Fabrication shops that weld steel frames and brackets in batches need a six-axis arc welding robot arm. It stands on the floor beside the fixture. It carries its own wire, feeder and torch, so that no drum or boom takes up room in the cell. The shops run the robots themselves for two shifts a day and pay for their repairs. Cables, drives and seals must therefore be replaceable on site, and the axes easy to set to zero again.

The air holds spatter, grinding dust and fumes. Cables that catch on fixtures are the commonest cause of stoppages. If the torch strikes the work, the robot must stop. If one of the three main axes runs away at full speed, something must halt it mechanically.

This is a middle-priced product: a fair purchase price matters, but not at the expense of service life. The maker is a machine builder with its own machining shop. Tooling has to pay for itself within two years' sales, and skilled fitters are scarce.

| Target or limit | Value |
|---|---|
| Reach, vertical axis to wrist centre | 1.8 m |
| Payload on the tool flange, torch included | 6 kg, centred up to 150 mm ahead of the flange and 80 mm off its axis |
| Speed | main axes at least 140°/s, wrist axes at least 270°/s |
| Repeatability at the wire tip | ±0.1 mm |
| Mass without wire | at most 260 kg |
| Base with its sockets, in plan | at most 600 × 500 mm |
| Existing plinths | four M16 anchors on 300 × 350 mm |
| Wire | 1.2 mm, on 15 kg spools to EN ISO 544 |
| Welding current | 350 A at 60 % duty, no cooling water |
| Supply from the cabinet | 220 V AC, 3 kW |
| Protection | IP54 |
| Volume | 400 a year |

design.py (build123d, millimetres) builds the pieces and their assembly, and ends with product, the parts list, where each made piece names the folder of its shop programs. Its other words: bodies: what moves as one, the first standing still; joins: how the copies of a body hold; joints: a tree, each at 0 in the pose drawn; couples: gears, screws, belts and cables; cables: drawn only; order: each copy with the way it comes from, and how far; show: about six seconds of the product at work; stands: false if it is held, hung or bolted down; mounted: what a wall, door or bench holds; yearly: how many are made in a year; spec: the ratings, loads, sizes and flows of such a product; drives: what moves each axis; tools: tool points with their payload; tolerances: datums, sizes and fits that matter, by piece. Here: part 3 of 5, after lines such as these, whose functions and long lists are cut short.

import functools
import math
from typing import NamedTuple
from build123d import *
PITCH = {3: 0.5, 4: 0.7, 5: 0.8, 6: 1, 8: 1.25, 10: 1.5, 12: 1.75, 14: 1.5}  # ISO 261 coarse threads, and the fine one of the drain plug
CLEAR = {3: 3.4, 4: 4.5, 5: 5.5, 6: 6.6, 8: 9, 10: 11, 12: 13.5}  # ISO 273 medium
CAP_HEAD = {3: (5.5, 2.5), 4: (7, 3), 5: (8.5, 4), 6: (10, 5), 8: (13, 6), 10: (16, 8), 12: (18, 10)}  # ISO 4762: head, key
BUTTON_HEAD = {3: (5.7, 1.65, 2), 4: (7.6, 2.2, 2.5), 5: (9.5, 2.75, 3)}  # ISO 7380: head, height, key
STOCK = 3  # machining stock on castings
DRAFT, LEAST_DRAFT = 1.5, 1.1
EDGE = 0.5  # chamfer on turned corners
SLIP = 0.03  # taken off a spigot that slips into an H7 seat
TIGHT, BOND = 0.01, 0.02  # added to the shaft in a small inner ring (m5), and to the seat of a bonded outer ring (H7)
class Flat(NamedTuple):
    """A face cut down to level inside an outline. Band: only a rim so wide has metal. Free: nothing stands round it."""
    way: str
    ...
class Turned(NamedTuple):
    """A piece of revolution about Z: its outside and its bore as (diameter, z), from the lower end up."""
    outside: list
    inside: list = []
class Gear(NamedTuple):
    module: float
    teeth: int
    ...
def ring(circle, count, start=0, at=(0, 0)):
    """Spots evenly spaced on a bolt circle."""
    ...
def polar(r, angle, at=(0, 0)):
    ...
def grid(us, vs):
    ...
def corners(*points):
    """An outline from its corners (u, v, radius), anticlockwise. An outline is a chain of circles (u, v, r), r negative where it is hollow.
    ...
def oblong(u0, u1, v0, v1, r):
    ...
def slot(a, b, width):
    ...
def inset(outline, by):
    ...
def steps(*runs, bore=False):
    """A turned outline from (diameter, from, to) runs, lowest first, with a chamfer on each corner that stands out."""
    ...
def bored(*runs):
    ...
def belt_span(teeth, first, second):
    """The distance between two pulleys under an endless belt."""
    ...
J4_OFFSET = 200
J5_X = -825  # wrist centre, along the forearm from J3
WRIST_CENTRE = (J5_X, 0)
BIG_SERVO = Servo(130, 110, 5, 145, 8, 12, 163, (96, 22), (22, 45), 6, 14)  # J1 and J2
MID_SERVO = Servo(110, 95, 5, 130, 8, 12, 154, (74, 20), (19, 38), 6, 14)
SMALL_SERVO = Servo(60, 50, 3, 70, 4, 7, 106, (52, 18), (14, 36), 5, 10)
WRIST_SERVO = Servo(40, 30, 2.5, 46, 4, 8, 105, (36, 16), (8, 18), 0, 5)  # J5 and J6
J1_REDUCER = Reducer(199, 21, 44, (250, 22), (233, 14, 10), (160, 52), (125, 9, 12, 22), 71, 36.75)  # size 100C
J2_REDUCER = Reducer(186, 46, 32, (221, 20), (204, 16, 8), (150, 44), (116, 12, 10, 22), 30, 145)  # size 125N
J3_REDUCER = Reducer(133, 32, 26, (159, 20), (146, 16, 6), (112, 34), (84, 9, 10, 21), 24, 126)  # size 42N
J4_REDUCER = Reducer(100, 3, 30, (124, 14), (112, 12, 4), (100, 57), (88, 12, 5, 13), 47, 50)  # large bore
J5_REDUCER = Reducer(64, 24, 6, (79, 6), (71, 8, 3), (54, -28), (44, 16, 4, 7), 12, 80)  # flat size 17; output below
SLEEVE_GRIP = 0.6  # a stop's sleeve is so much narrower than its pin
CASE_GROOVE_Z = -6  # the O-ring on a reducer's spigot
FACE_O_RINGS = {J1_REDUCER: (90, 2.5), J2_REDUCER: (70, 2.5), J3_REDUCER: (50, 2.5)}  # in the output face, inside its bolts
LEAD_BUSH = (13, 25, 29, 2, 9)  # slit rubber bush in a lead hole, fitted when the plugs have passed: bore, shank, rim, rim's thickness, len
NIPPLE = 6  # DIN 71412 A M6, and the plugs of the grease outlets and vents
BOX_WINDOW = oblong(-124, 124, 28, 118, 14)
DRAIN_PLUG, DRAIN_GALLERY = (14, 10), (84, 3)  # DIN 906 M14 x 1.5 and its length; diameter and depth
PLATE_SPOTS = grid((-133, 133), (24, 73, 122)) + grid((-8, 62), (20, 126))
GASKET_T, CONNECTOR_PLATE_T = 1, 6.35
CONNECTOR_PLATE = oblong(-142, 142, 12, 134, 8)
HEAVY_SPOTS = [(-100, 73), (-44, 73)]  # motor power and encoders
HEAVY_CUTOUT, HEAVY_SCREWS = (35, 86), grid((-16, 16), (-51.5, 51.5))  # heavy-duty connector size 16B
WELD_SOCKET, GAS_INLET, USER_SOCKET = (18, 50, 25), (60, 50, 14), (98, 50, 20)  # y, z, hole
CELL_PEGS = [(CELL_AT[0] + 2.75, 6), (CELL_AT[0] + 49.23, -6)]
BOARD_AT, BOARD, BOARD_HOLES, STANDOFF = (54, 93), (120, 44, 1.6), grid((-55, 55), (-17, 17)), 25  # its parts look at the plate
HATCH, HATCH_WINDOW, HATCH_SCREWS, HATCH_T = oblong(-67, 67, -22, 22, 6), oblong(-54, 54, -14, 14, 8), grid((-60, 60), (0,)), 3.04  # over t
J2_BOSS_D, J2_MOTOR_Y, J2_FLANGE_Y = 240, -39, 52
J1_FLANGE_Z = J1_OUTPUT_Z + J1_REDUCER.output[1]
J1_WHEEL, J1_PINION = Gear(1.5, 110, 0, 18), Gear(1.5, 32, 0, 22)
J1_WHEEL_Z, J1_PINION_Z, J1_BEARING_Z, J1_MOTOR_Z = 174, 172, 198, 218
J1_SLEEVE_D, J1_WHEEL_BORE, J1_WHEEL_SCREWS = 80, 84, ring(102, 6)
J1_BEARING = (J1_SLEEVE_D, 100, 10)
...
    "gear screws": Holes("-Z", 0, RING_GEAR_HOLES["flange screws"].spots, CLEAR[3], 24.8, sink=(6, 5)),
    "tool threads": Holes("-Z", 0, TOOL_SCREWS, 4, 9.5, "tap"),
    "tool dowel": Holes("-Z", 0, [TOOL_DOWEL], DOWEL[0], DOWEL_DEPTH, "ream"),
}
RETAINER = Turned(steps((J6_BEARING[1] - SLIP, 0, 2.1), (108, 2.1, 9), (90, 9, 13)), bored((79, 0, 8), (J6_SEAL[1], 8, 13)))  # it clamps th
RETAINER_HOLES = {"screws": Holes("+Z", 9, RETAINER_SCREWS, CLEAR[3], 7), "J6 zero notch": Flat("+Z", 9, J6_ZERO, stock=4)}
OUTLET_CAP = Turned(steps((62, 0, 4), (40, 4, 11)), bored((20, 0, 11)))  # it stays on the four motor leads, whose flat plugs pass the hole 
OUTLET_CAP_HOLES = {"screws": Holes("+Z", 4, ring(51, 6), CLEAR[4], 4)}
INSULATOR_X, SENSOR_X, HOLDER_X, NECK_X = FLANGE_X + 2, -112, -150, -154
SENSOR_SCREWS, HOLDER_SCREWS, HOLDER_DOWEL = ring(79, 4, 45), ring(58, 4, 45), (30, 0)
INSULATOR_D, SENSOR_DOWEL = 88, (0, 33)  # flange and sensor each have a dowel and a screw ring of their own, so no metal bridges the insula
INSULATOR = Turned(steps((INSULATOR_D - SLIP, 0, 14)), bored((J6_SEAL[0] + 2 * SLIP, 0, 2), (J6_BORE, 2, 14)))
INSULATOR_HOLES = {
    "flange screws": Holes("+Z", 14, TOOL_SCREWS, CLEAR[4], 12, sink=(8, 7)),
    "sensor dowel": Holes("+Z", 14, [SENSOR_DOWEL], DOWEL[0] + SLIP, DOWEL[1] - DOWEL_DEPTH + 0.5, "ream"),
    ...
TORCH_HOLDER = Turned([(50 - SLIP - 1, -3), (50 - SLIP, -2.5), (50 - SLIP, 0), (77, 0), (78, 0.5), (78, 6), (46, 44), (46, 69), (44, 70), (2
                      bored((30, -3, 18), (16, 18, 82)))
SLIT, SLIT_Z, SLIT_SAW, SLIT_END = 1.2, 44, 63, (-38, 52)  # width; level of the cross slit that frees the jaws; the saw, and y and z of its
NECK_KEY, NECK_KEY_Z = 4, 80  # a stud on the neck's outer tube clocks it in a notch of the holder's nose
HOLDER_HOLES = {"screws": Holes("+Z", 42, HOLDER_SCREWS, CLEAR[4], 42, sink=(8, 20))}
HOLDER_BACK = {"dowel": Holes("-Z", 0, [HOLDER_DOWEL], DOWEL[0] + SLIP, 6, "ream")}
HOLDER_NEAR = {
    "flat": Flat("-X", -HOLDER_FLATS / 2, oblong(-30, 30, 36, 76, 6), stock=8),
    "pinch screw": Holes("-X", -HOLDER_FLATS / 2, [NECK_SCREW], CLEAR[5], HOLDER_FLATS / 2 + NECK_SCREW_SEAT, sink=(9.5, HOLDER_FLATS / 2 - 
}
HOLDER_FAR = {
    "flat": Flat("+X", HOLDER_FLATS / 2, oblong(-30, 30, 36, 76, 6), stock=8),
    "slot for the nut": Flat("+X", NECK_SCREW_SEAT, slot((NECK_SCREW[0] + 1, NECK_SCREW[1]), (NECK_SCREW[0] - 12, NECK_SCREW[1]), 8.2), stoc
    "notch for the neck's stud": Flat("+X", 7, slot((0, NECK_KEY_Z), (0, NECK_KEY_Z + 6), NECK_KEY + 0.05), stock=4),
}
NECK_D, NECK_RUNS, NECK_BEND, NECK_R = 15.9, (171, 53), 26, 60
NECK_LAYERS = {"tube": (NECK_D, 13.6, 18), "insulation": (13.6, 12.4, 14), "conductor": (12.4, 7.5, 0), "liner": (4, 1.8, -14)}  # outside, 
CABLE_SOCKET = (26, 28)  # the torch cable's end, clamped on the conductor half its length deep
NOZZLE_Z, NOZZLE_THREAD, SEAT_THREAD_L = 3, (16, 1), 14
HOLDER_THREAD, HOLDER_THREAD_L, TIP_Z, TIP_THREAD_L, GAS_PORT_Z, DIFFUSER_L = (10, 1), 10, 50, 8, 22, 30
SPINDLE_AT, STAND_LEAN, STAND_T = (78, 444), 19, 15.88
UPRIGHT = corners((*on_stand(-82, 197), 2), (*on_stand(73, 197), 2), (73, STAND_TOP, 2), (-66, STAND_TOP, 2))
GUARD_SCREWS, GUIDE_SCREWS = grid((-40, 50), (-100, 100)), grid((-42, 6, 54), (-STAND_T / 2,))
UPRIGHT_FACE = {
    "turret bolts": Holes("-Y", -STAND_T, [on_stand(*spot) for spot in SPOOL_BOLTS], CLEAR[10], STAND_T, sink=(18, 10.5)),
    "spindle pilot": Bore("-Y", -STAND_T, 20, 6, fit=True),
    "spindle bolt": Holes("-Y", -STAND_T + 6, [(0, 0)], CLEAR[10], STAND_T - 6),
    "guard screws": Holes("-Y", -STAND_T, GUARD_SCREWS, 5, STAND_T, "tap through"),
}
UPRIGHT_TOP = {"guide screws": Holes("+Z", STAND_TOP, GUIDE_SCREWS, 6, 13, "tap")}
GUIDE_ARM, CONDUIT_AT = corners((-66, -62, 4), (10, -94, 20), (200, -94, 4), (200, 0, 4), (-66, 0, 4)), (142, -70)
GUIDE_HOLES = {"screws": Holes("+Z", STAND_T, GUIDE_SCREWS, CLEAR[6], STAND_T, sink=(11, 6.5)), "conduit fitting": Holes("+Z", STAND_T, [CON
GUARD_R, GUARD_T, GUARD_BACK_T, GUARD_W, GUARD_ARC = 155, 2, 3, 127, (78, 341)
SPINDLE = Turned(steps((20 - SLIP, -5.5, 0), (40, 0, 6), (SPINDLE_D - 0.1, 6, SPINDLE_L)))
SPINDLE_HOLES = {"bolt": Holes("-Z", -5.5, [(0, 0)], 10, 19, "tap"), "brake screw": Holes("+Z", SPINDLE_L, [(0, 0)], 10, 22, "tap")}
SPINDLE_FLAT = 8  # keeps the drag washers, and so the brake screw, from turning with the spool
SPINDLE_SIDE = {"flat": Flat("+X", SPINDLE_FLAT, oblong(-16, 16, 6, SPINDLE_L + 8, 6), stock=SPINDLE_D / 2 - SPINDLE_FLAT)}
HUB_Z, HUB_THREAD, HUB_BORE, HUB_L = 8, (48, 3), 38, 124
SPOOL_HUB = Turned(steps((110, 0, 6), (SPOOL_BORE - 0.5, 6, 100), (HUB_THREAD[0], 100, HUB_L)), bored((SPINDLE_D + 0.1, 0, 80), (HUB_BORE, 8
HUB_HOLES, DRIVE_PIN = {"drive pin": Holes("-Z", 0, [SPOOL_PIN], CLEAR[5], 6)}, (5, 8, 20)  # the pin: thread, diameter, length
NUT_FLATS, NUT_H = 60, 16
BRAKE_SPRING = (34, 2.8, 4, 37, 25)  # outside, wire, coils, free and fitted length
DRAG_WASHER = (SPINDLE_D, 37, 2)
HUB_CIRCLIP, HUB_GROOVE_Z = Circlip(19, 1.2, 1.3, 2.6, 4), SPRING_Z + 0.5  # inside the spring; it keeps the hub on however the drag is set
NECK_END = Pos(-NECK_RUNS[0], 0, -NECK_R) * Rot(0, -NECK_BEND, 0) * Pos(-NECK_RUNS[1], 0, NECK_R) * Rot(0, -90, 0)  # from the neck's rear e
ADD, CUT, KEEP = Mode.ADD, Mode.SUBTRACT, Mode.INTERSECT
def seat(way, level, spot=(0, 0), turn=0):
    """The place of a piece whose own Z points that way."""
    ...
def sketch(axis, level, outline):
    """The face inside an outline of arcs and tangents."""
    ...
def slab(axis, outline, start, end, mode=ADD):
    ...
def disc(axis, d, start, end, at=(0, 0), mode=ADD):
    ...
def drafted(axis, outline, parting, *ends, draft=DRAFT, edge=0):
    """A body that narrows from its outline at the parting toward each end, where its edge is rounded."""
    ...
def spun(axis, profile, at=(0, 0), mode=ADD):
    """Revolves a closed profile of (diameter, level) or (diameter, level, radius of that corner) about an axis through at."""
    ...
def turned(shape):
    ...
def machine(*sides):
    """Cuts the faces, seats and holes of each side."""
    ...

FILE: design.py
@functools.cache
def forearm_body():
    with BuildPart() as body:
        add(drafted("Y", inset(SIDE_COVER, -3), 0, -SIDE_Y - STOCK, SIDE_Y + STOCK, draft=1.1))
        spun("X", [(0, ROOT_X + 5.5), (BARREL_D, ROOT_X + 2), (BARREL_D, ROOT_X - 90, 420), (60, -560), (0, -560)])
        for x, z, r in TOP_BOSSES:
            add(drafted("Z", [(x, 0, r + 2)], z - 26, z, draft=4, edge=2))
        for side in (-1, 1):
            add(drafted("Y", inset(SIDE_COVER, SIDE_RIM), side * (SIDE_Y + STOCK + 1), side * BAY_Y, draft=2), mode=CUT)
        add(drafted("Y", [(*WRIST_CENTRE, 33)], -BAY_Y + 1, -74, draft=3))
        add(drafted("Y", oblong(J5_X - J5_ZERO_R[1], J5_X - 44, -J5_ZERO_BLOCK[0] / 2, J5_ZERO_BLOCK[0] / 2, 3), FORK_Y - 2, FORK_Y + J5_ZERO_BLOCK[1], edge=1.2))
    return body.part


@functools.cache
def forearm_rooms():
    with BuildPart() as channel:
        add(drafted("Y", corners((-905, -105, 6), (-310, -105, 6), (-310, 14, 6), (-640, 14, 90), (-722, 60, 20), (-730, 105, 6), (-905, 105, 6)), 0, -70, 70))
        slab("Z", [(-950, -FORK_Y + 5, 5), (-520, 240, FORK_Y + 240), (-357, 0, 32), (-520, -240, FORK_Y + 240), (-950, FORK_Y - 5, 5)], -120, 120, KEEP)
    with BuildPart() as motor_room:
        slab("Y", corners((-636, 21, 14), (-345, 21, 6), (-345, 90, 6), (-668, 90, 5), (-668, 40, 5)), -FORK_Y + 1, FORK_Y - 1)
        add(drafted("Y", inset(SIDE_COVER, FOREARM_ROOF - 3), 0, -FORK_Y, FORK_Y, draft=LEAST_DRAFT), mode=KEEP)
        x = TOP_BOSSES[0][0]
        add(drafted("Y", corners((-680, BOSS_RIB[1] - 8, 3), (x + 8, BOSS_RIB[1], 6), (x + 30, 80, 3), (-680, 80, 3)), 0, -BOSS_RIB[0] / 2, BOSS_RIB[0] / 2, draft=3, edge=2), mode=CUT)
    with BuildPart() as rooms:
        add(channel.part)
        spun("X", [(0, -360), (37, -360), (37, ROOT_X + 4), (34, ROOT_X + 32), (0, ROOT_X + 33)])
        add(motor_room.part)
        add(drafted("Y", [(*WRIST_CENTRE, TRUNNION_CORE / 2 + 1)], -50, -100))
        for side, (x, z) in ((1, J5_MOTOR), (-1, J6_MOTOR)):
            add(drafted("Y", oblong(x - 26, x + 26, z - 21.9, z + 21.9, 4), side * 50, side * 100, draft=0.7))
            for window in HAND_WINDOWS:
                add(drafted("Y", window, side * 50, side * 100))
    return rooms.part


def make_forearm():
    with BuildPart() as forearm:
        add(forearm_body())
        add(forearm_rooms(), mode=CUT)
        machine(FOREARM_FAR, FOREARM_NEAR, FOREARM_BEHIND, FOREARM_BELOW)
    return forearm.part


@functools.cache
def wrist_body_blank():
    with BuildPart() as body:
        spun("X", [(0, WRIST_FRONT - 4.5), (WRIST_D, WRIST_FRONT - 2), (WRIST_D, WRIST_BACK + 2, 8), (0, WRIST_BACK + 4)])
        add(drafted("Y", [(-66, -22, 14), (0, 0, 47), (-66, 22, 14)], 0, FAR_CHEEK[1] + STOCK, draft=1, edge=6))
        add(drafted("Y", [(-68, -14, 12), (0, 0, 31), (-68, 14, 12)], 0, NEAR_CHEEK[0] - STOCK, draft=1, edge=6))
        fillet(body.edges(Select.NEW), 3)
    return body.part


@functools.cache
def wrist_rooms():
    with BuildPart() as rooms:
        add(drafted("Y", oblong(WRIST_BACK - 0.5, 74, -72, 72, 8), 0, NEAR_CHEEK[1], FAR_CHEEK[0], draft=1))
        spun("X", [(0, WRIST_FRONT - 30), (68, WRIST_FRONT - 28), (74, WRIST_FRONT), (72, -60), (44, -60), (44, -40), (0, -40)])
    return rooms.part


def make_wrist_body():
    with BuildPart() as wrist:
        add(wrist_body_blank())
        add(wrist_rooms(), mode=CUT)
        machine(WRIST_AHEAD, WRIST_BEHIND, WRIST_FAR, WRIST_NEAR, WRIST_ABOVE)
    return wrist.part


def side_cover_body(side):
    """A forearm cover with its rim on y = 0, standing toward that side."""
    return drafted("Y", inset(SIDE_COVER, -0.3), -side * 2, side * SIDE_COVER_T, draft=2, edge=9)


def side_cover_room(side):
    return drafted("Y", inset(SIDE_COVER, SIDE_RIM), -side * 2, side * (SIDE_COVER_T - SIDE_COVER_WALL), -side * 20, draft=2, edge=2)


def make_near_forearm_cover():
    with BuildPart() as cover:
        add(side_cover_body(-1))
        add(side_cover_room(-1), mode=CUT)
        machine(*side_cover_cuts(-1))
    return cover.part


def make_far_forearm_cover():
    near = make_near_forearm_cover()
    with BuildPart() as cover:
        mirror(near, Plane.XZ)
    return cover.part


def gear_cover_body():
    with BuildPart() as body:
        add(drafted("Z", inset(GEAR_PLATE, 0.5), -2, GEAR_COVER_H, edge=3))
        add(drafted("Z", [(0, 0, 39)], GEAR_COVER_H - 1, GUIDE_BOSS_H, draft=10, edge=2))
    return body.part


def gear_cover_room():
    return drafted("Z", GEAR_ROOM, -2, GEAR_ROOM_H, -20, draft=2, edge=2.5)


def make_j4_gear_cover():
    with BuildPart() as cover:
        add(gear_cover_body())
        add(gear_cover_room(), mode=CUT)
        machine(GEAR_COVER_RIM, GEAR_COVER_BACK)
    return cover.part


def cable_cover_body():
    return drafted("Y", CABLE_COVER, -2, CABLE_COVER_H, edge=14)


def cable_cover_room():
    with BuildPart() as room:
        add(drafted("Y", inset(CABLE_COVER, 4.5), -2, CABLE_COVER_H - 4.5, -30, edge=10))
        for spot in CABLE_COVER_SCREWS:
            add(drafted("Y", [(*spot, 7.5)], -2, -32, CABLE_COVER_H, draft=-1.2), mode=CUT)
    return room.part


def make_elbow_cable_cover():
    with BuildPart() as cover:
        add(cable_cover_body())
        add(cable_cover_room(), mode=CUT)
        machine(CABLE_COVER_RIM, CABLE_COVER_BELOW, CABLE_COVER_BACK)
    return cover.part

# ---------------------------------------------------------------- Gears and turned pieces


def flank_angle(gear, r, teeth=None):
    """Half the angle that a tooth takes up at radius r, in degrees: a 20 degree involute."""
    teeth, pressure = teeth or gear.teeth, math.radians(20)
    roll = math.acos(min(1, gear.module * teeth / 2 * math.cos(pressure) / r))
    half = (math.pi / 2 + 2 * gear.shift * math.tan(pressure) - gear.backlash / gear.module) / teeth
    return math.degrees(half + math.tan(pressure) - pressure - math.tan(roll) + roll)


def cut_teeth(gear):
    tip = tip_d(gear) / 2
    root = tip - 2.25 * gear.module
    start = max(root + 0.3 * gear.module, gear.module * gear.teeth / 2 * math.cos(math.radians(20)))
    radii = [start + (tip + 0.05 - start) * share for share in (0, 0.15, 0.4, 0.7, 1)]
    flank = [polar(r, flank_angle(gear, r) - 180 / gear.teeth) for r in radii]
    foot = polar(root, (flank_angle(gear, start) - 180 / gear.teeth) * 0.6)
    with BuildSketch() as gap:
        with BuildLine():
            for side in (1, -1):
                Spline([(x, side * y) for x, y in flank])
            Polyline(flank[0], foot, (foot[0], -foot[1]), (flank[0][0], -flank[0][1]))
            Polyline(flank[-1], (tip + 0.5, 0), (flank[-1][0], -flank[-1][1]))
        make_face()
    gaps = [Pos(0, 0, gear.low) * Rot(0, 0, (k + 0.5) * 360 / gear.teeth) * gap.face() for k in range(gear.teeth)]
    extrude(gaps, gear.high - gear.low, (0, 0, 1), mode=CUT)


def cut_keyway(width, to, low, high):
    with Locations((to / 2, 0, (low + high) / 2)):
        Box(to, width, high - low, mode=CUT)


def cut_groove(root, low, width):
    spun("Z", [(root, low), (root + 8, low), (root + 8, low + width), (root, low + width)], mode=CUT)


def turned_piece(shape, *sides, gear=None, keyway=None):
    with BuildPart() as piece:
        turned(shape)
        machine(*sides)
        if keyway:
            cut_keyway(*keyway, shape.outside[0][1], shape.outside[-1][1])
        if gear:
            cut_teeth(gear)
    return piece.part


def keyway_for(motor):
    return motor.key, motor.shaft[0] / 2 + KEY_RISE[motor.key] + 0.3


J4_KEYWAY = (J4_KEY[0], J4_BEARING[0] / 2 + 1.8)


def make_j1_cable_tube():
    with BuildPart() as piece:
        turned(CABLE_TUBE)
        cut_groove(TUBE_O_RING[0], *TUBE_GROOVE)
        machine(CABLE_TUBE_HOLES)
    return piece.part


def make_j1_tube_liner():
    return tube(LINER_BORE, LINER_D, LINER_L)


def make_lower_bell_mouth():
    return turned_piece(LOWER_BELL, LOWER_BELL_HOLES)


def make_upper_bell_mouth():
    return turned_piece(UPPER_BELL)


def make_j1_centre_wheel():
    return turned_piece(J1_WHEEL_BLANK, J1_WHEEL_HOLES, gear=J1_WHEEL)


def make_j1_pinion():
    return turned_piece(J1_PINION_BLANK, J1_PINION_HOLES, gear=J1_PINION, keyway=keyway_for(BIG_SERVO))


def make_j4_hollow_shaft():
    with BuildPart() as shaft:
        turned(J4_SHAFT)
        cut_groove(J4_CIRCLIP.root, J4_GROOVE_Z, J4_CIRCLIP.groove)
        machine(J4_SHAFT_HOLES, J4_SHAFT_KEYWAY)
    return shaft.part


def make_j4_sleeve():
    return tube(SLEEVE[0] - 2 * SLEEVE[1], SLEEVE[0], SLEEVE[2])


def make_j5_trunnion():
    return turned_piece(TRUNNION, TRUNNION_HOLES)


def make_j6_input_shaft():
    return turned_piece(INPUT_SHAFT, INPUT_SHAFT_END, INPUT_SHAFT_SIDES)


def make_j6_pinion_shaft():
    return turned_piece(PINION_SHAFT, PINION_SHAFT_HOLES, gear=J6_PINION)


def make_j6_eccentric_sleeve():
    return turned_piece(ECCENTRIC, ECCENTRIC_SEATS, ECCENTRIC_SIDE)


def make_j6_pinion_spacer():
    return turned_piece(PINION_SPACER)


def make_j6_ring_gear():
    return turned_piece(RING_GEAR, RING_GEAR_HOLES, gear=J6_RING)


def make_tool_flange():
    return turned_piece(TOOL_FLANGE, TOOL_FLANGE_HOLES)


def make_j6_retainer():
    return turned_piece(RETAINER, RETAINER_HOLES)


def make_outlet_cap():
    return turned_piece(OUTLET_CAP, OUTLET_CAP_HOLES)


def make_torch_insulator():
    return turned_piece(INSULATOR, INSULATOR_HOLES)


def make_torch_holder():
    with BuildPart() as holder:
        turned(TORCH_HOLDER)
        machine(HOLDER_HOLES, HOLDER_BACK, HOLDER_NEAR, HOLDER_FAR)
        slab("X", slot(SLIT_END, (SLIT_END[0], SLIT_END[1] + SLIT_SAW), SLIT_SAW), -SLIT / 2, SLIT / 2, CUT)
        slab("Z", slot((-SLIT_SAW / 2, -SLIT_SAW / 2), (SLIT_SAW / 2, -SLIT_SAW / 2), SLIT_SAW), SLIT_Z, SLIT_Z + SLIT, CUT)
    return holder.part


def make_spool_spindle():
    with BuildPart() as spindle:
        turned(SPINDLE)
        cut_groove(HUB_CIRCLIP.root, HUB_GROOVE_Z, HUB_CIRCLIP.groove)
        machine(SPINDLE_HOLES, SPINDLE_SIDE)
    return spindle.part


def make_spool_hub():
    return turned_piece(SPOOL_HUB, HUB_HOLES)


NUT_OUTLINE = corners(*[(*polar(NUT_FLATS / math.sqrt(3), 30 + 60 * k), 8) for k in range(6)])
NUT_FACE = {"recess": Flat("+Z", NUT_H - 2, inset(NUT_OUTLINE, 4), stock=2, band=8)}


def make_spool_nut():
    with BuildPart() as nut:
        slab("Z", NUT_OUTLINE, 0, NUT_H)
        Hole(HUB_THREAD[0] / 2)
        machine(NUT_FACE)
    return nut.part


def make_brake_spring():
    outer, wire, _, _, fitted = BRAKE_SPRING
    return tube(outer - 2 * wire, outer, fitted)


# ---------------------------------------------------------------- Plates, sheet and mouldings


def make_j4_gear_plate():
    with BuildPart() as plate:
        slab("Z", GEAR_PLATE, 0, GEAR_PLATE_T)
        spun("Z", [(0, -GEAR_PLATE_PILOT[1]), *steps((GEAR_PLATE_PILOT[0], -GEAR_PLATE_PILOT[1], 1)), (0, 1)])
        machine(GEAR_PLATE_BACK)
    return plate.part

def connector_plate_blank():
    with BuildSketch() as blank:
        add(sketch("Z", 0, CONNECTOR_PLATE))
        with Locations(*PLATE_SPOTS):
            Circle(CLEAR[5] / 2, mode=CUT)
        with Locations(*HEAVY_SPOTS):
            RectangleRounded(*HEAVY_CUTOUT, 3, mode=CUT)
        with Locations(BOARD_AT):
            add(sketch("Z", 0, HATCH_WINDOW), mode=CUT)
        for y, z, d in (WELD_SOCKET, GAS_INLET, USER_SOCKET):
            with Locations((y, z)):
                Circle(d / 2 + 0.15, mode=CUT)
    return blank.face()


def make_connector_plate():
    with BuildPart() as plate:
        extrude(connector_plate_blank(), CONNECTOR_PLATE_T, (0, 0, 1))
        machine(CONNECTOR_HOLES)
    return plate.part


def gasket_blank(outside, inside, spots, d):
    with BuildSketch() as blank:
        add(sketch("Z", 0, outside))
        add(sketch("Z", 0, inside), mode=CUT)
        with Locations(*spots):
            Circle(d / 2, mode=CUT)
    return blank.face()


def connector_gasket_blank():
    return gasket_blank(CONNECTOR_PLATE, BOX_WINDOW, PLATE_SPOTS, CLEAR[5])


def hatch_gasket_blank():
    return gasket_blank(HATCH, HATCH_WINDOW, HATCH_SCREWS, CLEAR[4])


def battery_hatch_blank():
    with BuildSketch() as blank:
        add(sketch("Z", 0, HATCH))
        with Locations(*HATCH_SCREWS):
            Circle(CLEAR[4] / 2, mode=CUT)
    return blank.face()


def forearm_gasket_blank():
    return gasket_blank(inset(SIDE_COVER, -0.8), inset(SIDE_COVER, SIDE_RIM), SIDE_SCREWS, CLEAR[3])


def cut_from_sheet(blank, thickness):
    with BuildPart() as piece:
        extrude(blank, thickness, (0, 0, 1))
    return piece.part


def make_connector_gasket():
    return cut_from_sheet(connector_gasket_blank(), GASKET_T)


def make_hatch_gasket():
    return cut_from_sheet(hatch_gasket_blank(), GASKET_T)


def make_battery_hatch():
    return cut_from_sheet(battery_hatch_blank(), HATCH_T)


def make_forearm_gasket():
    return cut_from_sheet(forearm_gasket_blank(), GASKET_T)


def motor_plate_blank():
    with BuildSketch() as blank:
        add(sketch("Z", 0, MOTOR_PLATE))
        Circle(WRIST_SERVO.pilot / 2 + 0.1, mode=CUT)
        with PolarLocations(WRIST_SERVO.circle / 2, 4, 45):
            Circle(CLEAR[4] / 2, mode=CUT)
        with Locations(*MOTOR_PLATE_SLOTS):
            SlotCenterToCenter(6, CLEAR[4], mode=CUT)
    return blank.face()


def make_wrist_motor_plate():
    return cut_from_sheet(motor_plate_blank(), MOTOR_PLATE_T)


def clamp_blank(size, row):
    with BuildSketch() as blank:
        add(sketch("Z", 0, oblong(-size[0] / 2, size[0] / 2, 0, size[1], 2)))
        for x, d in row:
            with Locations((x, 0)):
                SlotCenterToCenter(d - 2 * CLAMP_SQUEEZE, d, 90, mode=CUT)
    return blank.face()


def make_harness_clamp():
    with BuildPart() as clamp:
        extrude(clamp_blank(CLAMP, HARNESS), CLAMP[2], (0, 0, 1))
        machine(CLAMP_HOLES)
    return clamp.part


def make_base_clamp():
    with BuildPart() as clamp:
        extrude(clamp_blank(BASE_CLAMP, BASE_GROOVES), BASE_CLAMP[2], (0, 0, 1))
        machine(BASE_CLAMP_HOLES)
    return clamp.part


def nut_plate_blank():
    with BuildSketch() as blank:
        add(sketch("Z", 0, NUT_PLATE))
        Circle(SMALL_SERVO.shaft[0], mode=CUT)
    return blank.face()


def make_j4_nut_plate():
    with BuildPart() as plate:
        extrude(nut_plate_blank(), NUT_PLATE_T, (0, 0, 1))
        machine(NUT_PLATE_HOLES)
    return plate.part


def make_clamp_riser():
    with BuildPart() as riser:
        with BuildSketch(Plane.XY.offset(RISER_Z[0])):
            Rectangle(CLAMP[0], RISER_H, align=(Align.CENTER, Align.MIN))
        extrude(amount=RISER_Z[1] - RISER_Z[0])
        machine(RISER_FOOT)
        split(bisect_by=Plane(RISER_SEAT * seat("+Y", 0)), keep=Keep.BOTTOM)
        with Locations(RISER_SEAT):
            machine(RISER_TOP)
    return riser.part


def shelf_web_blank():
    """The upright web of the feeder shelf, in x and z, up to its bend."""
    with BuildSketch() as web:
        add(sketch("Z", 0, SHELF_WEB))
        split(bisect_by=Plane.XZ.offset(-SHELF_WEB_TOP), keep=Keep.TOP)
        with Locations(*SHELF_SCREWS):
            Circle(CLEAR[8] / 2, mode=CUT)
        with Locations(*SHELF_SPARE):
            Circle(2.5, mode=CUT)
    return web.face()


def shelf_top_blank():
    with BuildSketch() as top:
        add(sketch("Z", 0, SHELF_TOP))
        split(bisect_by=Plane.XZ.offset(-SHELF_FLAT_Y), keep=Keep.TOP)
    return top.face()


def make_feeder_shelf():
    with BuildPart() as shelf:
        extrude(Plane.XZ.offset(-SHELF_LUG_Y) * shelf_web_blank(), SHELF_T, (0, 1, 0))
        extrude(Plane.XY.offset(SHELF_Z) * shelf_top_blank(), SHELF_T, (0, 0, -1))
        with BuildSketch(Plane.XY.offset(SHELF_WEB_TOP)):
            with Locations((SHELF_X[1], SHELF_LUG_Y)):
                Rectangle(SHELF_X[2] - SHELF_X[1], SHELF_T, align=Align.MIN)
        revolve(axis=Axis((0, SHELF_FLAT_Y, SHELF_WEB_TOP), (1, 0, 0)), revolution_arc=90)
        machine(SHELF_HOLES)
    return shelf.part


def make_spool_upright():
    with BuildPart() as upright:
        slab("Y", UPRIGHT, 0, -STAND_T)
        machine(UPRIGHT_FACE, UPRIGHT_TOP)
    return upright.part


def make_wire_guide_arm():
    with BuildPart() as arm:
        slab("Z", GUIDE_ARM, 0, STAND_T)
        machine(GUIDE_HOLES)
    return arm.part


def guard_back_blank():
    return gasket_blank([(0, 0, GUARD_R)], [(0, 0, 22)], GUARD_SCREWS, 7)


def make_spool_guard_back():
    return cut_from_sheet(guard_back_blank(), GUARD_BACK_T)


def make_spool_guard_band():
    with BuildPart() as band:
        with BuildSketch(Plane.XZ):
            with Locations((GUARD_R, 0)):
                Rectangle(GUARD_T, GUARD_W, align=Align.MIN)
        revolve(axis=Axis.Z, revolution_arc=GUARD_ARC[1] - GUARD_ARC[0])
    return band.part


def j1_cover_form(wall):
    """The J1 motor cover's outside, or with wall the room inside it."""
    with BuildPart() as form:
        add(drafted("Z", inset(J1_COVER, wall), 0, J1_COVER_H - wall, draft=1.2, edge=9 - wall))
        slab("Z", J1_COVER_BRIM, -wall, COVER_WALL - wall)
        foot = form.faces().filter_by(Plane.XY).group_by(Axis.Z)[1][0]
        fillet(foot.inner_wires()[0].edges(), COVER_ROOT + wall)
    return form.part


def make_j1_motor_cover():
    reach, height = J1_GUSSET
    with BuildPart() as cover:
        add(j1_cover_form(0))
        for x, y in J1_COVER_SCREWS:
            for side in (-1, 1):
                for z, thickness, depth in ((1, 2.2, reach + 2), (height, 1.2, 1)):
                    with BuildSketch(Plane.XY.offset(z)):
                        with Locations((x + side * SCREW_NICHE, math.copysign(J1_COVER[2][1] + J1_COVER[2][2] - 2 + depth / 2, y))):
                            Rectangle(thickness, depth)
                loft()
        add(j1_cover_form(COVER_WALL), mode=CUT)
        with Locations(*J1_COVER_SCREWS):
            Hole(CLEAR[4] / 2, COVER_WALL)
    return cover.part


def j2_cover_form(wall):
    """The J2 motor cover's outside, or with wall the room inside it."""
    (brim, _), _, *sides, (top_d, top) = J2_COVER
    (half, root, tip, length), (foot_d, crown_d, rise) = J2_COVER_DUCT, J2_COVER_CROWN
    hollow, bulge = COVER_ROOT + wall, COVER_ROOT + COVER_WALL - wall
    with BuildPart() as duct:
        for z, reach, width in ((0, root, half), (length, tip, half - 4)):
            with BuildSketch(Plane.XY.offset(z - wall)):
                with Locations((0, -(reach - wall + 50) / 2)):
                    RectangleRounded(2 * (width - wall), reach - wall - 50, 12 - wall)
        loft(ruled=True)
        fillet(duct.edges().group_by(Axis.Z)[-1], bulge)
    with BuildPart() as form:
        skin = [(d - 2 * wall, z - wall, bulge if k % 2 else hollow) for k, (d, z) in enumerate(sides)]
        crown = [(foot_d - wall, top - wall, hollow), (crown_d - wall, top + rise - wall, 8 - wall), (0, top + rise - wall)]
        spun("Z", [(0, -wall), (brim, -wall), (brim, COVER_WALL - wall), *skin, (top_d - 2 * wall, top - wall, J2_COVER_ROUND - wall), *crown])
        add(duct.part)
        fillet(form.edges(Select.NEW), hollow)
    return form.part


def make_j2_motor_cover():
    brim = J2_COVER[0][0]
    with BuildPart() as cover:
        add(j2_cover_form(0))
        spun("Z", [(brim - 9, COVER_WALL), (brim - 9, 1), (brim, 1), (brim, COVER_WALL), (brim - 0.4, J2_COVER_RIM), (brim - 4.2, J2_COVER_RIM), (brim - 4.6, COVER_WALL, 1.2)])
        for x, y in J2_COVER_SCREWS:
            for side in (-1, 1):
                angle = math.degrees(math.atan2(y, x) + side * SCREW_NICHE / math.hypot(x, y))
                add(drafted("Z", slot(polar(J2_COVER[2][0] / 2 - 1.5, angle), polar(brim / 2 - 1.6, angle), 2), COVER_WALL, J2_COVER_RIM - 0.5))
        add(j2_cover_form(COVER_WALL), mode=CUT)
        with Locations(*J2_COVER_SCREWS):
            Hole(CLEAR[5] / 2, COVER_WALL)
    return cover.part


def make_battery_board():
    with BuildPart() as board:
        with BuildSketch():
            Rectangle(*BOARD[:2])
            with Locations(*BOARD_HOLES):
                Circle(1.6, mode=CUT)
            with Locations(*CELL_PEGS):
                Circle(1.3, mode=CUT)
        extrude(amount=BOARD[2])
    return board.part


# ---------------------------------------------------------------- Bought units


@functools.cache
def drag_washer():
    inside, outside, thickness = DRAG_WASHER
    with BuildPart() as washer:
        add(tube(inside, outside, thickness))
        with Locations((SPINDLE_FLAT + 0.05, 0)):
            Box(3, 13, thickness, align=(Align.MIN, Align.CENTER, Align.MIN))
    return washer.part


@functools.cache
def tube(inside, outside, length):
    with BuildPart() as piece:
        disc("Z", outside, 0, length)
        Hole(inside / 2)
    return piece.part


def hexagon(flats, low, high, mode=ADD):
    extrude(Face(Wire.make_polygon([(*p, low) for p in ring(flats * 2 / math.sqrt(3), 6)])), high - low, (0, 0, 1), mode=mode)


def block(x, y, z, r=2, mode=ADD):
    slab("Z", oblong(*x, *y, r), *z, mode)


@functools.cache
def screw(standard, d, length):
    with BuildPart() as piece:
        tip = [(0, -length), (d - 1.2 * min(PITCH[d], 1), -length), (d, -length + 0.6 * min(PITCH[d], 1)), (d, 0)]
        if standard == "ISO4762":
            head, key = CAP_HEAD[d]
            spun("Z", [*tip, (head, 0), (head, 0.9 * d), (head - 0.18 * d, d), (0, d)])
            hexagon(key, 0.45 * d, d, CUT)
        elif standard == "ISO7380":
            head, high, key = BUTTON_HEAD[d]
            spun("Z", [*tip, (head, 0), (head, 0.15 * high), (0.88 * head, 0.45 * high), (0.45 * head, high), (0, high)])
            hexagon(key, 0.4 * high, high, CUT)
        else:
            spun("Z", [*tip, (0, 0)])
            hexagon(d / 2, -0.45 * d, 0, CUT)
    return piece.part


@functools.cache
def dowel(d, length):
    with BuildPart() as pin:
        disc("Z", d, 0, length)
        chamfer(pin.edges().filter_by(GeomType.CIRCLE), d / 10)
    return pin.part


@functools.cache
def o_ring(bore, cord):
    with BuildPart() as piece:
        Torus((bore + cord) / 2, cord / 2)
    return piece.part


@functools.cache
def bearing_ring(size, inner):
    """One ring of a rolling bearing; the rolling row is drawn as a ridge on the inner ring, and the seals of the small ones lie just under their faces."""
    bore, outside, width = size
    pitch, roll = bore + 0.345 * (outside - bore), min(width / 4, (outside - bore) / 8)
    d, rim, sunk = pitch + (-0.025 if inner else 0.025) * (outside - bore), outside - 0.2 * (outside - bore), 0.3 * (bore <= 12 and not inner)
    track = [(d, width - sunk), (d, width / 2 + roll), (d + 2 * roll, width / 2), (d, width / 2 - roll), (d, sunk)]
    if sunk:
        track = [(rim, width), (rim, width - sunk), *track, (rim, sunk), (rim, 0)]
    with BuildPart() as piece:
        spun("Z", [(bore + 0.6, 0), (bore, 0.3), (bore, width - 0.3), (bore + 0.6, width), *track] if inner else
             [(outside - 0.6, 0), (outside, 0.3), (outside, width - 0.3), (outside - 0.6, width), *track])
    return piece.part


@functools.cache
def lip_seal(size):
    bore, outside, width = size
    room = outside - bore
    with BuildPart() as seal:
        spun("Z", [(bore + a * room, b * width) for a, b in ((0.93, 0), (1, 0.1), (1, 0.9), (0.93, 1), (0.72, 1), (0.72, 0.28), (0.35, 0.28), (0.35, 0.95), (0.2, 0.95), (0, 0.72), (0.18, 0.28), (0.2, 0))])
    return seal.part


def face_groove(bore, cord, face, way):
    """Squeezes an O-ring by a fifth."""
    floor = face + way * 0.8 * cord
    spun("Z", [(bore, face), (bore + 2.7 * cord, face), (bore + 2.7 * cord, floor), (bore, floor)], mode=CUT)


def motor_o_ring(motor):
    return motor.pilot + 4, 2.5


def rotor_sizes(motor):
    """Diameter and the ends of the rotor's stack."""
    return 0.52 * motor.frame, motor.flange + 6, motor.length - motor.cap[1] - 0.24 * motor.length


@functools.cache
def servo_case(motor):
    """Flange on z = 0, body above it, sockets toward +X."""
    half, (cap_d, cap_l), (rotor_d, low, high) = motor.frame / 2, motor.cap, rotor_sizes(motor)
    back, spots = motor.length - cap_l, ring(motor.circle, 4, 45)
    with BuildPart() as case:
        block((-half, half), (-half, half), (0, motor.flange), 0.2 * half)
        block((1 - half, half - 1), (1 - half, half - 1), (motor.flange, back), 0.6 * half)
        for z in (high, back - 0.07 * motor.length):  # brake housing and end shield
            block((-half, half), (-half, half), (z, z + 0.07 * motor.length), 0.55 * half)
        if motor.frame > 100:  # cooling flutes
            with PolarLocations(half, 4):
                with GridLocations(0, 0.22 * half, 1, 4):
                    with Locations((0, 0, (motor.flange + high) / 2)):
                        Box(7, 0.1 * half, high - motor.flange - 8, mode=CUT)
            block(*[(-cap_d / 2 - 3, cap_d / 2 + 3)] * 2, (back, back + 5), 7)  # foot of the encoder cap, its screws, and the tie screws
            with Locations(*[(*spot, back + 5) for spot in grid(*[(3 - cap_d / 2, cap_d / 2 - 3)] * 2)], *[(*spot, back) for spot in grid((-0.87 * half, 0.87 * half), (-0.5 * half, 0.5 * half))]):
                Cylinder(3, 6)
        spun("Z", [(0, back), (cap_d, back), (cap_d - 1, motor.length, 2.5), (0, motor.length)])
        disc("Z", motor.pilot - SLIP, -motor.spigot, 0)
        block((0.5 * half, half + motor.plug), (-0.32 * half, 0.32 * half), (0.4 * back, 0.4 * back + 0.55 * half))  # power and brake socket
        block((0.3 * cap_d, half + 0.3 * motor.plug), (-0.2 * half, 0.2 * half), (back + 1, motor.length - 3))  # encoder socket
        if motor.key:
            for spot in spots:
                disc("Z", CAP_HEAD[motor.screw][0] + 3, motor.flange, motor.length, spot, CUT)
        with Locations(*spots):
            Hole(CLEAR[motor.screw] / 2 if motor.key else motor.screw / 2, motor.flange)
        if motor.frame > 100:
            face_groove(*motor_o_ring(motor), 0, 1)
        disc("Z", rotor_d + 1, low - 0.5, high + 0.5, mode=CUT)
        disc("Z", motor.shaft[0] + 0.1, -motor.spigot, back - 5, mode=CUT)
    return case.part


@functools.cache
def servo_rotor(motor):
    (d, reach), (rotor_d, low, high) = motor.shaft, rotor_sizes(motor)
    with BuildPart() as rotor:
        spun("Z", [(0, -reach), (d - 1, -reach), (d - 0.01, 0.5 - reach), (d - 0.01, low), (rotor_d, low), (rotor_d, high), (d, high), (d, motor.length - motor.cap[1] - 6), (0, motor.length - motor.cap[1] - 6)])
        if motor.key:
            slab("X", [(0, z, motor.key / 2 - 0.01) for z in (2 + motor.key / 2 - reach, -motor.spigot - 4 - motor.key / 2)], 0, d / 2 + KEY_RISE[motor.key])
        else:
            block((PULLEY_FLAT - SLIP, d), (-d, d), (-reach, PULLEY_SEAT + 1 - reach), 1, CUT)
        disc("Z", end_thread(motor), -reach, 2.5 * end_thread(motor) - reach, mode=CUT)
    return rotor.part


def end_thread(motor):
    return 6 if motor.frame > 100 else 3


def case_o_ring(unit):
    return unit.body - 3.2, 2


def race(unit):
    """The main bearing of a reducer: the track between its case and its output, lowest first."""
    d, middle = min(unit.output[0] - 2, unit.body - 16), (unit.above - unit.below) / 2 + 2
    return [(d, 3 - unit.below), (d, middle - 4), (d + 8, middle), (d, middle + 4), (d, unit.above + 0.5)]


@functools.cache
def reducer_case(unit):
    circle, count, thread = unit.bolts
    with BuildPart() as case:
        spun("Z", [*steps((unit.body - SLIP, -unit.below, 0), (unit.flange[0], 0, unit.flange[1]), (unit.body - SLIP, unit.flange[1], unit.above)),
                   (race(unit)[0][0] + 0.6, unit.above), *[(d + 0.6, z) for d, z in race(unit)[-2:0:-1]], (race(unit)[0][0] + 0.6, -unit.below)])
        with PolarLocations(circle / 2, count, 180 / count if unit is J1_REDUCER else 0):
            Hole(CLEAR[thread] / 2, unit.flange[1])
        if unit is J4_REDUCER:  # the end plate opposite the output face, which closes the case
            spun("Z", [(unit.bore, -unit.below), (unit.body - 4, -unit.below), (unit.body - 4, -0.3), (unit.bore, -0.3)])
        else:
            spun("Z", [(d, CASE_GROOVE_Z + z) for d, z in ((case_o_ring(unit)[0], -1.4), (unit.body, -1.4), (unit.body, 1.4), (case_o_ring(unit)[0], 1.4))], mode=CUT)
    return case.part


def output_spots(unit):
    return ring(*unit.threads[:2], {J4_REDUCER: 15, J5_REDUCER: 22.5}.get(unit, 0))


@functools.cache
def reducer_output(unit):
    (d, face), (_, _, thread, depth) = unit.output, unit.threads
    with BuildPart() as output:
        spun("Z", [(0, 3 - unit.below), *race(unit), (d - SLIP, unit.above + 0.5), (d - SLIP, face - EDGE), (d - SLIP - 2 * EDGE, face), (0, face)])
        Hole(unit.bore / 2)
        if unit in FACE_O_RINGS:
            face_groove(*FACE_O_RINGS[unit], face, -1)
        for room, low, high in INPUT_ROOMS[unit]:
            disc("Z", room + 0.6, low, high + 0.3, mode=CUT)
        with Locations(*[(*spot, face) for spot in output_spots(unit)]):
            Hole(thread / 2, depth)
    return output.part


INPUT_ROOMS = {J1_REDUCER: [(84, -30, 0)], J2_REDUCER: [(38, -60, -10)], J3_REDUCER: [(34, -60, 6)], J4_REDUCER: [(56, -5, 47), (74, 46.7, 57)]}


def make_j1_reducer_input():
    top, wheel = J1_FLANGE_Z - J1_BEARING_Z, J1_FLANGE_Z - J1_WHEEL_Z
    with BuildPart() as sleeve:
        turned(Turned(steps((J1_SLEEVE_D, top - J1_BEARING[2], top), (J1_WHEEL_BORE - SLIP, top, wheel), (114, wheel, wheel + 11), (84, wheel + 11, 0)), bored((64, top - J1_BEARING[2], 0))))
        with Locations(*[(*spot, wheel) for spot in J1_WHEEL_SCREWS]):
            Hole(3, 11)
    return sleeve.part


def input_gear_levels(unit, motor, motor_y, flange_y):
    """Along the reducer: where its input gear starts, where the motor's shaft ends, and where the gear ends."""
    return motor_y - flange_y + motor.spigot + 3, motor_y - flange_y + motor.shaft[1], INPUT_ROOMS[unit][0][2]


J2_INPUT = input_gear_levels(J2_REDUCER, BIG_SERVO, J2_MOTOR_Y, J2_FLANGE_Y)
J3_INPUT = input_gear_levels(J3_REDUCER, MID_SERVO, J3_MOTOR_Y, J3_FLANGE_Y)


def input_gear(unit, motor, levels):
    start, floor, end = levels
    with BuildPart() as gear:
        turned(Turned(steps((INPUT_ROOMS[unit][0][0], start, end)), bored((motor.shaft[0], start, floor), (CLEAR[6], floor, end))))
        cut_keyway(*keyway_for(motor), start, floor)
    return gear.part


def make_j4_reducer_input():
    face = J4_REDUCER.output[1]
    with BuildPart() as shaft:
        turned(Turned(steps((56, 0.5, 47), (74, 47, face)), bored((J4_REDUCER.bore, 0.5, face - 2.5), (56, face - 2.5, face))))
        with Locations(*[(*spot, face) for spot in J4_SHAFT_HOLES["flange screws"].spots]):
            Hole(1.5, 8)
    return shaft.part


J5_RACE = [(54, -J5_REDUCER.below), (54, -21), (58, -19), (54, -17), (54, -10)]


def make_j5_reducer_housing():
    unit = J5_REDUCER
    with BuildPart() as case:
        spun("Z", [*steps((unit.body - SLIP, -unit.below, 0), (unit.flange[0], 0, unit.above)), (unit.bore + 0.2, unit.above), (unit.bore + 0.2, -1), (44.6, -1), (44.6, -9.7),
                   (54.6, -9.7), *[(d + 0.6, z) for d, z in J5_RACE[-2::-1]]])
        with PolarLocations(unit.bolts[0] / 2, unit.bolts[1], 22.5):
            Hole(CLEAR[3] / 2, unit.above)
    return case.part


def make_j5_reducer_output():
    d, face = J5_REDUCER.output
    with BuildPart() as output:
        spun("Z", [(0, face), (d - 1, face), (d - SLIP, face + EDGE), (d - SLIP, face + 3.5), *J5_RACE, (0, J5_RACE[-1][1])])
        with Locations(*[(*spot, face) for spot in output_spots(J5_REDUCER)]):
            Hole(J5_REDUCER.threads[2] / 2, J5_REDUCER.threads[3])
    return output.part


def make_j5_reducer_input():
    end = PULLEY_Y + PULLEY_SEAT - SEAT_Y
    with BuildPart() as shaft:
        turned(Turned(steps((44, -9.5, -1.3), (J5_REDUCER.bore, -1.3, 7), (PULLEY_BORE - 0.01, 7, end))))
        block((PULLEY_FLAT - SLIP, 8), (-8, 8), (end - PULLEY_SEAT - 0.5, end), 1, CUT)
        disc("Z", 3, end - 7.5, end, mode=CUT)
    return shaft.part


def belt_lay(belt):
    """The radii of a belt's pulleys, their span and the lean of its runs."""
    span, (r1, r2) = belt_span(*belt), (teeth * BELT_PITCH / math.tau for teeth in belt[1:])
    return r1, r2, span, math.asin((r1 - r2) / span)


def belt_spot(belt, s, h):
    """The spot s along the belt, clockwise from the top of the driven pulley, and h outside the pitch line."""
    r1, r2, span, lean = belt_lay(belt)
    run, wrap = span * math.cos(lean), r2 * (math.pi - 2 * lean)
    s %= belt[0] * BELT_PITCH
    if s < run:
        return (r1 + h) * math.sin(lean) + s * math.cos(lean), (r1 + h) * math.cos(lean) - s * math.sin(lean)
    if s < run + wrap:
        return polar(r2 + h, math.degrees(math.pi / 2 - lean - (s - run) / r2), (span, 0))
    if s < 2 * run + wrap:
        return span + (r2 + h) * math.sin(lean) - (s - run - wrap) * math.cos(lean), -(r2 + h) * math.cos(lean) - (s - run - wrap) * math.sin(lean)
    return polar(r1 + h, math.degrees(lean - math.pi / 2 - (s - 2 * run - wrap) / r1))


def belt_phase(belt, turn):
    """For a belt that leaves its driven pulley in that direction: the place of its first tooth, and the turn of the motor's pulley."""
    r1, r2, span, lean = belt_lay(belt)
    start = math.pi / 2 - lean + math.radians(turn)
    first = start * r1 % BELT_PITCH
    return first, math.degrees(start - (first - span * math.cos(lean)) % BELT_PITCH / r2) % (360 / belt[2])


def timing_belt(belt, turn):
    r1, r2, span, lean = belt_lay(belt)
    first = belt_phase(belt, turn)[0]
    tooth = ((-0.95, -0.38), (-0.45, -1.45), (0.45, -1.45), (0.95, -0.38))
    teeth = Wire.make_polygon([belt_spot(belt, first + k * BELT_PITCH + s, h) for k in range(belt[0]) for s, h in tooth])
    with BuildPart() as piece:
        extrude(Face(sketch("Z", 0, [(0, 0, r1 + 0.8), (span, 0, r2 + 0.8)]).outer_wire(), [teeth]), BELT_W, (0, 0, 1))
    return piece.part


def pulley_rim(teeth):
    """A flanged timing pulley without its bore."""
    tips = teeth * BELT_PITCH / math.pi - 0.76
    with BuildPart() as pulley:
        with BuildSketch(Plane.XY.offset(1.2)):
            Circle(tips / 2)
            with PolarLocations(tips / 2 - 0.5, teeth):
                Polygon((0.8, 1.2), (-0.78, 0.6), (-0.78, -0.6), (0.8, -1.2), align=None, mode=CUT)
        extrude(amount=PULLEY_W - 2.4)
        for z in (0, PULLEY_W - 1.2):
            disc("Z", round(tips + 4.5), z, z + 1.2)
    return pulley.part


@functools.cache
def timing_pulley(teeth):
    """With a D bore and a closed end for the shaft's screw; the large one has two flats, and is dished over the trunnion."""
    large, hub = teeth > 40, PULLEY_SEAT - J6_FLATS_L
    with BuildPart() as pulley:
        add(pulley_rim(teeth))
        if large:
            spun("Z", [(0, 0), (50, 0), (50, hub + 0.5), (16, hub + 0.5), (16, hub), (0, hub)], mode=CUT)
        with BuildSketch():
            Circle((INPUT_BEARING[0] + TIGHT + SLIP if large else PULLEY_BORE) / 2)
            with Locations(*[(x, 0) for x in ((-J6_FLATS / 2 - 2, J6_FLATS / 2 + 2) if large else (PULLEY_FLAT + 2,))]):
                Rectangle(4, 10, mode=CUT)
        extrude(amount=PULLEY_SEAT, mode=CUT)
        Hole(CLEAR[4 if large else 3] / 2)
    return pulley.part


def keyed_pulley(teeth, hub, bore, keyway, set_screw=0):
    with BuildPart() as pulley:
        add(pulley_rim(teeth))
        disc("Z", *hub)
        Hole(bore / 2)
        cut_keyway(*keyway, min(0, hub[1]), max(PULLEY_W, hub[2]))
        if set_screw:
            disc("Y", set_screw, 0, hub[0] / 2, (0, (hub[1] + hub[2]) / 2), CUT)
    return pulley.part

def bevel_gear(teeth, mate, hub, bore, pin, phase):
    """A straight bevel gear with its apex at the origin; hub lists the diameter and the end of each step behind its teeth."""
    m, cone = BEVEL_MODULE, math.atan2(teeth, mate)
    slant, form, back = m * math.hypot(teeth, mate) / 2, Gear(m, teeth, 0, 0, backlash=BEVEL_THINNING), teeth / math.cos(cone)
    flank = [(math.tan(cone + math.atan(h * m / slant)), flank_angle(form, m * (back / 2 + h), back) / math.cos(cone)) for h in (-1.25, -0.5, 0, 0.5, 0.9)]
    rim = [(r, 360 * k / teeth + phase + side * a) for k in range(teeth) for side in (-1, 1) for r, a in flank[::-side]]
    on_cone = lambda along, h: (2 * (along * math.sin(cone) + h * m * math.cos(cone)), along * math.cos(cone) - h * m * math.sin(cone))
    toe, heel = on_cone(slant - BEVEL_FACE, -1.2), on_cone(slant, -1.6)
    with BuildPart() as gear:
        add(Solid.make_loft([Wire.make_polygon([(*polar(r * z, a), z) for r, a in rim]) for z in (3, m * mate / 2 + 3)], ruled=True))
        spun("Z", [(0, toe[1]), toe, on_cone(slant - BEVEL_FACE, 1.5), on_cone(slant, 1.5), heel, (0, heel[1])], mode=KEEP)
        for d, end in hub:
            disc("Z", d, heel[1] - 0.2, end)
        Hole(bore / 2)
        disc("X", BEVEL_PIN_D, -hub[0][0], hub[0][0], (0, pin), CUT)
    return gear.part


@functools.cache
def stop_sleeve(stop):
    bore, high = stop.d - SLEEVE_GRIP, stop.length - stop.depth
    with BuildPart() as sleeve:
        spun("Z", [(bore, 0), (stop.sleeve, 0), (stop.sleeve, high, 1), (bore, high)])
    return sleeve.part


@functools.cache
def lead_bush():
    bore, shank, rim, thickness, length = LEAD_BUSH
    with BuildPart() as bush:
        spun("Z", [(bore, 0, 0.7), (rim - 0.2, 0), (rim - 0.2, -thickness), (shank, -thickness), (shank, -length, 0.5), (bore, -length, 0.7)])
    return bush.part


def make_lead_slot_grommet():
    with BuildPart() as grommet:
        slab("Y", J2_LEAD_SLOT, J2_MOTOR_Y, J2_MOTOR_Y + 8)
        slab("Y", inset(J2_LEAD_SLOT, 2.5), J2_MOTOR_Y, J2_MOTOR_Y + 8, CUT)
    return grommet.part


@functools.cache
def lead_plug(size):
    """A mated pair of flat in-line plugs along Z, with their latch and key."""
    width, thickness, length, lead = size
    with BuildPart() as plug:
        block((-width / 2, width / 2), (-thickness / 2, thickness / 2), (-length / 2, 0))
        block((1 - width / 2, width / 2 - 1), (1 - thickness / 2, thickness / 2 - 1), (0, length / 2))
        block((-3, 3), (0, thickness / 2), (0, length / 4), 0.5)
        for end in (-1, 1):
            disc("Z", lead, end * PLUG_CONTACTS, end * length / 2, mode=CUT)
    return plug.part


@functools.cache
def grease_nipple():
    with BuildPart() as nipple:
        spun("Z", [(0, -5), (NIPPLE, -5), (NIPPLE, 1), (4, 3), (4, 6), (6.5, 8), (4.5, 10.5), (0, 10.5)])
        hexagon(7, 0, 3)
    return nipple.part


def make_drain_plug():
    d, length = DRAIN_PLUG
    with BuildPart() as plug:
        spun("Z", [(0, -length), (d - 1.8, -length), (d, 0.9 - length), (d, -0.9), (d - 1.8, 0), (0, 0)])
        hexagon(d / 2, -length / 2, 0, CUT)
    return plug.part


def circlip(size):
    r = size.root / 2
    with BuildPart() as clip:
        with BuildSketch():
            with Locations((-0.2 * size.back, 0)):
                Circle(r + 0.8 * size.back)
            with Locations((r, 0)):
                RectangleRounded(2 * size.lug, 3 * size.lug, 1)
            Circle(r + size.lug, mode=KEEP)
            Circle(r, mode=CUT)
            with Locations((r, 0)):
                Rectangle(3 * size.lug, size.lug, mode=CUT)
            with Locations(*[polar(r + size.lug / 2, side * math.degrees(size.lug / (r + size.lug / 2))) for side in (-1, 1)]):
                Circle(size.lug / 5, mode=CUT)
        extrude(amount=size.thickness)
    return clip.part


def make_j4_key():
    with BuildPart() as key:
        slab("X", inset(J4_SHAFT_KEYWAY["keyway"].outline, 0.005), J4_SHAFT_KEYWAY["keyway"].level, J4_SHAFT_KEYWAY["keyway"].level + J4_KEY[1])
    return key.part


def make_cheek_cap():
    with BuildPart() as cap:
        turned(Turned(steps((CHEEK_CAP[0], 0, CHEEK_CAP[1]))))
        disc("Z", CHEEK_CAP[0] - 4, 0, CHEEK_CAP[1] - 1.5, mode=CUT)
    return cap.part


@functools.cache
def heavy_connector(power):
    """Bulkhead housing with two latches, and with the pins of the power insert or the sockets of the signal insert."""
    with BuildPart() as housing:
        block((-21.5, 21.5), (-56.5, 56.5), (0, 5), 3)
        block((-21.5, 21.5), (-46.5, 46.5), (5, 26), 4)
        block((-18, 18), (-43, 43), (16, 26), 2, CUT)
        block((-17, 17), (-39, 39), (-14, 17 if power else 22), 1)
        if power:
            for d, spots in ((4, grid((-12, -4, 4, 12), (-29, -11, 7))), (1.6, grid((-12, -6, 0, 6, 12), (22, 28, 34)) + grid((-3, 3), (17,)))):
                with Locations(*[(*spot, 21) for spot in spots]):
                    Cylinder(d / 2, 8)
        else:
            with GridLocations(7, 7, 4, 10):
                with Locations((0, 0, 22)):
                    Hole(1.2, 8)
        for end in (-1, 1):
            latch = [(end * y, z, r) for y, z, r in ((22, 9, 2), (36, 9, 3), (52, 24, 5), (52, 42, 3), (38, 46, 3), (30, 44, 1), (40, 36, 4), (34, 27, 3), (22, 28, 2))]
            for x in (-23.5, 21.5):
                slab("X", corners(*latch[::end]), x, x + 2)
            disc("X", 8, -22, 22, (end * 43, 37))
        with Locations(*HEAVY_SCREWS):
            Hole(CLEAR[4] / 2, 5)
    return housing.part


@functools.cache
def panel_socket(d, head, high, bore):
    """A round socket through a panel whose outer face is z = 0, threaded for its nut."""
    with BuildPart() as socket:
        turned(Turned(steps((d, -CONNECTOR_PLATE_T - 17, 0), (head, 0, 4), (head - 6, 4, high))))
        disc("Z", bore, -CONNECTOR_PLATE_T - 17 * (d < 20), high, mode=CUT)
    return socket.part


@functools.cache
def panel_nut(d, flats, height=5):
    with BuildPart() as nut:
        hexagon(flats, 0, height)
        Hole(d / 2)
    return nut.part


def make_earth_lug():
    with BuildPart() as lug:
        slab("Z", [(0, 0, 5), (14, 0, 2.5)], 0, 1)
        disc("X", 5, 8, 17, (0, 2.6))
        Hole(2.65)
    return lug.part


def make_conduit_fitting():
    with BuildPart() as fitting:
        turned(Turned(steps((16, -STAND_T - 20, 0), (18, 0, 14))))
        hexagon(24, 0, 4)
        disc("Z", 13, 5, 14, mode=CUT)
        Hole(2)
    return fitting.part


def make_wire_feeder():
    """Flat motor, gear case, four-roll block with its pressure knob, and an insulating foot; the wire runs along X."""
    x, z = FEEDER_MOTOR
    foot = SHELF_Z - J4_OFFSET
    with BuildPart() as feeder:
        spun("Y", [(0, -130), (124, -130, 2), (126, -112), (140, -112, 2), (140, -100, 2), (104, -96), (100, -22), (0, -22)], FEEDER_MOTOR)
        for u in (-30, 30):
            disc("Y", 11, -130, -128, (x + u, z), CUT)
        disc("Z", 16, z + 60, z + 80, (x + 6, -106))
        block((34, 210), (-58, -16), (foot, foot + 7), 4)
        slab("Y", corners((56, foot + 5, 2), (186, foot + 5, 2), (160, -40, 6), (66, -40, 6)), -56, -20)
        slab("Y", oblong(24, 190, -62, 26, 10), -24, -7)
        for u, v in grid((76, 138), (-16, 16)):  # feed and pressure rolls
            disc("Y", 30, -8, 7, (u, v))
        for u, d, length in ((24, 26, 26), (100, 12, 14), (166, 18, 24)):  # wire guides
            slab("X", oblong(-10, d / 2, -d / 2, d / 2, 4), u, u + length)
        spun("X", [(0, -4), (24, -4), (28, 0), (28, 26), (0, 26)])
        spun("X", [(0, 188), (16, 188), (16, 214), (13, 218), (0, 218)])
        slab("Y", oblong(58, 160, 24, 36, 4), -22, -8)
        spun("Z", [(0, 28), (20, 28), (20, 34), (9, 36), (9, 46), (22, 50), (24, 76, 2), (0, 76)], (62, -10))
        for spot in ring(26, 8, at=(62, -10)):  # flutes of the pressure knob
            disc("Z", 5, 52, 76, spot, CUT)
        with Locations(*[(*spot, foot + 7) for spot in FEEDER_SCREWS]):
            Hole(CLEAR[5] / 2, 7)
    return feeder.part


def make_gas_valve():
    foot = SHELF_Z - J4_OFFSET
    with BuildPart() as valve:
        block((-28, 22), (-58, -22), (foot, foot + 2.5))
        block((-6, 22), (-58, -55), (foot, -52), 1)
        block((-16, 20), (-56, -30), (-72, -48))
        block((-14, 16), (-56, -28), (-48, -20), 4)
        disc("Z", 14, -20, -8, (1, -42))
        disc("X", 9, -34, -16, (-44, -62))
        disc("X", 11, 20, 30, (-44, -60))
        slab("X", corners(*[(*spot, 1) for spot in ring(19, 6, at=(-44, -60))]), 20, 26)  # union nut of the hose
        with Locations(*[(*spot, foot) for spot in VALVE_SCREWS]):
            Hole(CLEAR[4] / 2, 3)
    return valve.part


def make_collision_sensor():
    length = SENSOR_X - HOLDER_X
    with BuildPart() as sensor:
        turned(Turned(steps((94, -2, 20), (86, 20, 24), (80, 24, 26), (86, 26, 30), (80, 30, 32), (84, 32, length)), bored((INSULATOR_D, -2, 0), (J6_BORE, 0, length - 3.5), (50, length - 3.5, length))))
        disc("Z", DOWEL[0], 0, DOWEL_DEPTH, SENSOR_DOWEL, CUT)
        disc("Z", DOWEL[0], length - DOWEL_DEPTH, length, HOLDER_DOWEL, CUT)
        for spot in SENSOR_SCREWS:
            disc("Z", 8, 6, length, spot, CUT)
            disc("Z", CLEAR[4], 0, 6, spot, CUT)
        with Locations(*[(*spot, length) for spot in HOLDER_SCREWS]):
            Hole(2, 12)
    return sensor.part


def make_torch_cable_socket():
    d, length = CABLE_SOCKET
    with BuildPart() as socket:
        turned(Turned(steps((d - 4, -length / 2, 0), (d, 0, length / 2)), bored((NECK_LAYERS["conductor"][1], -length / 2, 0), (NECK_LAYERS["conductor"][0], 0, length / 2))))
    return socket.part


def neck_layer(name):
    """One of the tubes of the torch neck, along -X and round its bend."""
    outside, inside, start = NECK_LAYERS[name]
    with BuildPart() as layer:
        with BuildLine(Plane.XZ) as path:
            Line((-start, 0), (-NECK_RUNS[0], 0))
            JernArc((-NECK_RUNS[0], 0), (-1, 0), NECK_R, NECK_BEND)
        with BuildSketch(Plane.YZ.offset(-start)):
            Circle(outside / 2)
            Circle(inside / 2, mode=CUT)
        sweep(path=path.wire())
        extrude(layer.faces().filter_by(GeomType.PLANE).sort_by(Axis.X)[0], NECK_RUNS[1] + (TIP_Z - TIP_THREAD_L) * (name == "liner"))
        if name == "tube":
            add(NECK_END * Pos(0, 0, -SEAT_THREAD_L) * tube(inside + 1, NOZZLE_THREAD[0], SEAT_THREAD_L))
            disc("Y", NECK_KEY, inside / 2 + 0.2, outside / 2 + 2.5, (HOLDER_X - NECK_KEY_Z - NECK_X, 0))
        if name == "conductor":
            add(NECK_END * Pos(0, 0, -HOLDER_THREAD_L - 1) * tube(inside - 1, HOLDER_THREAD[0], HOLDER_THREAD_L + 2), mode=CUT)
    return layer.part


def with_gas_ports(shape):
    with BuildPart() as piece:
        turned(shape)
        for way in "XY":
            disc(way, 3, -8, 8, (0, GAS_PORT_Z), CUT)
    return piece.part


def make_contact_tip():
    with BuildPart() as tip:
        turned(Turned([(5, -TIP_THREAD_L), (6, 0.5 - TIP_THREAD_L), (6, 0), (8, 0), (8, 14), (5, 20)], [(2.6, -TIP_THREAD_L), (1.3, 2 - TIP_THREAD_L), (1.3, 20)]))
    return tip.part
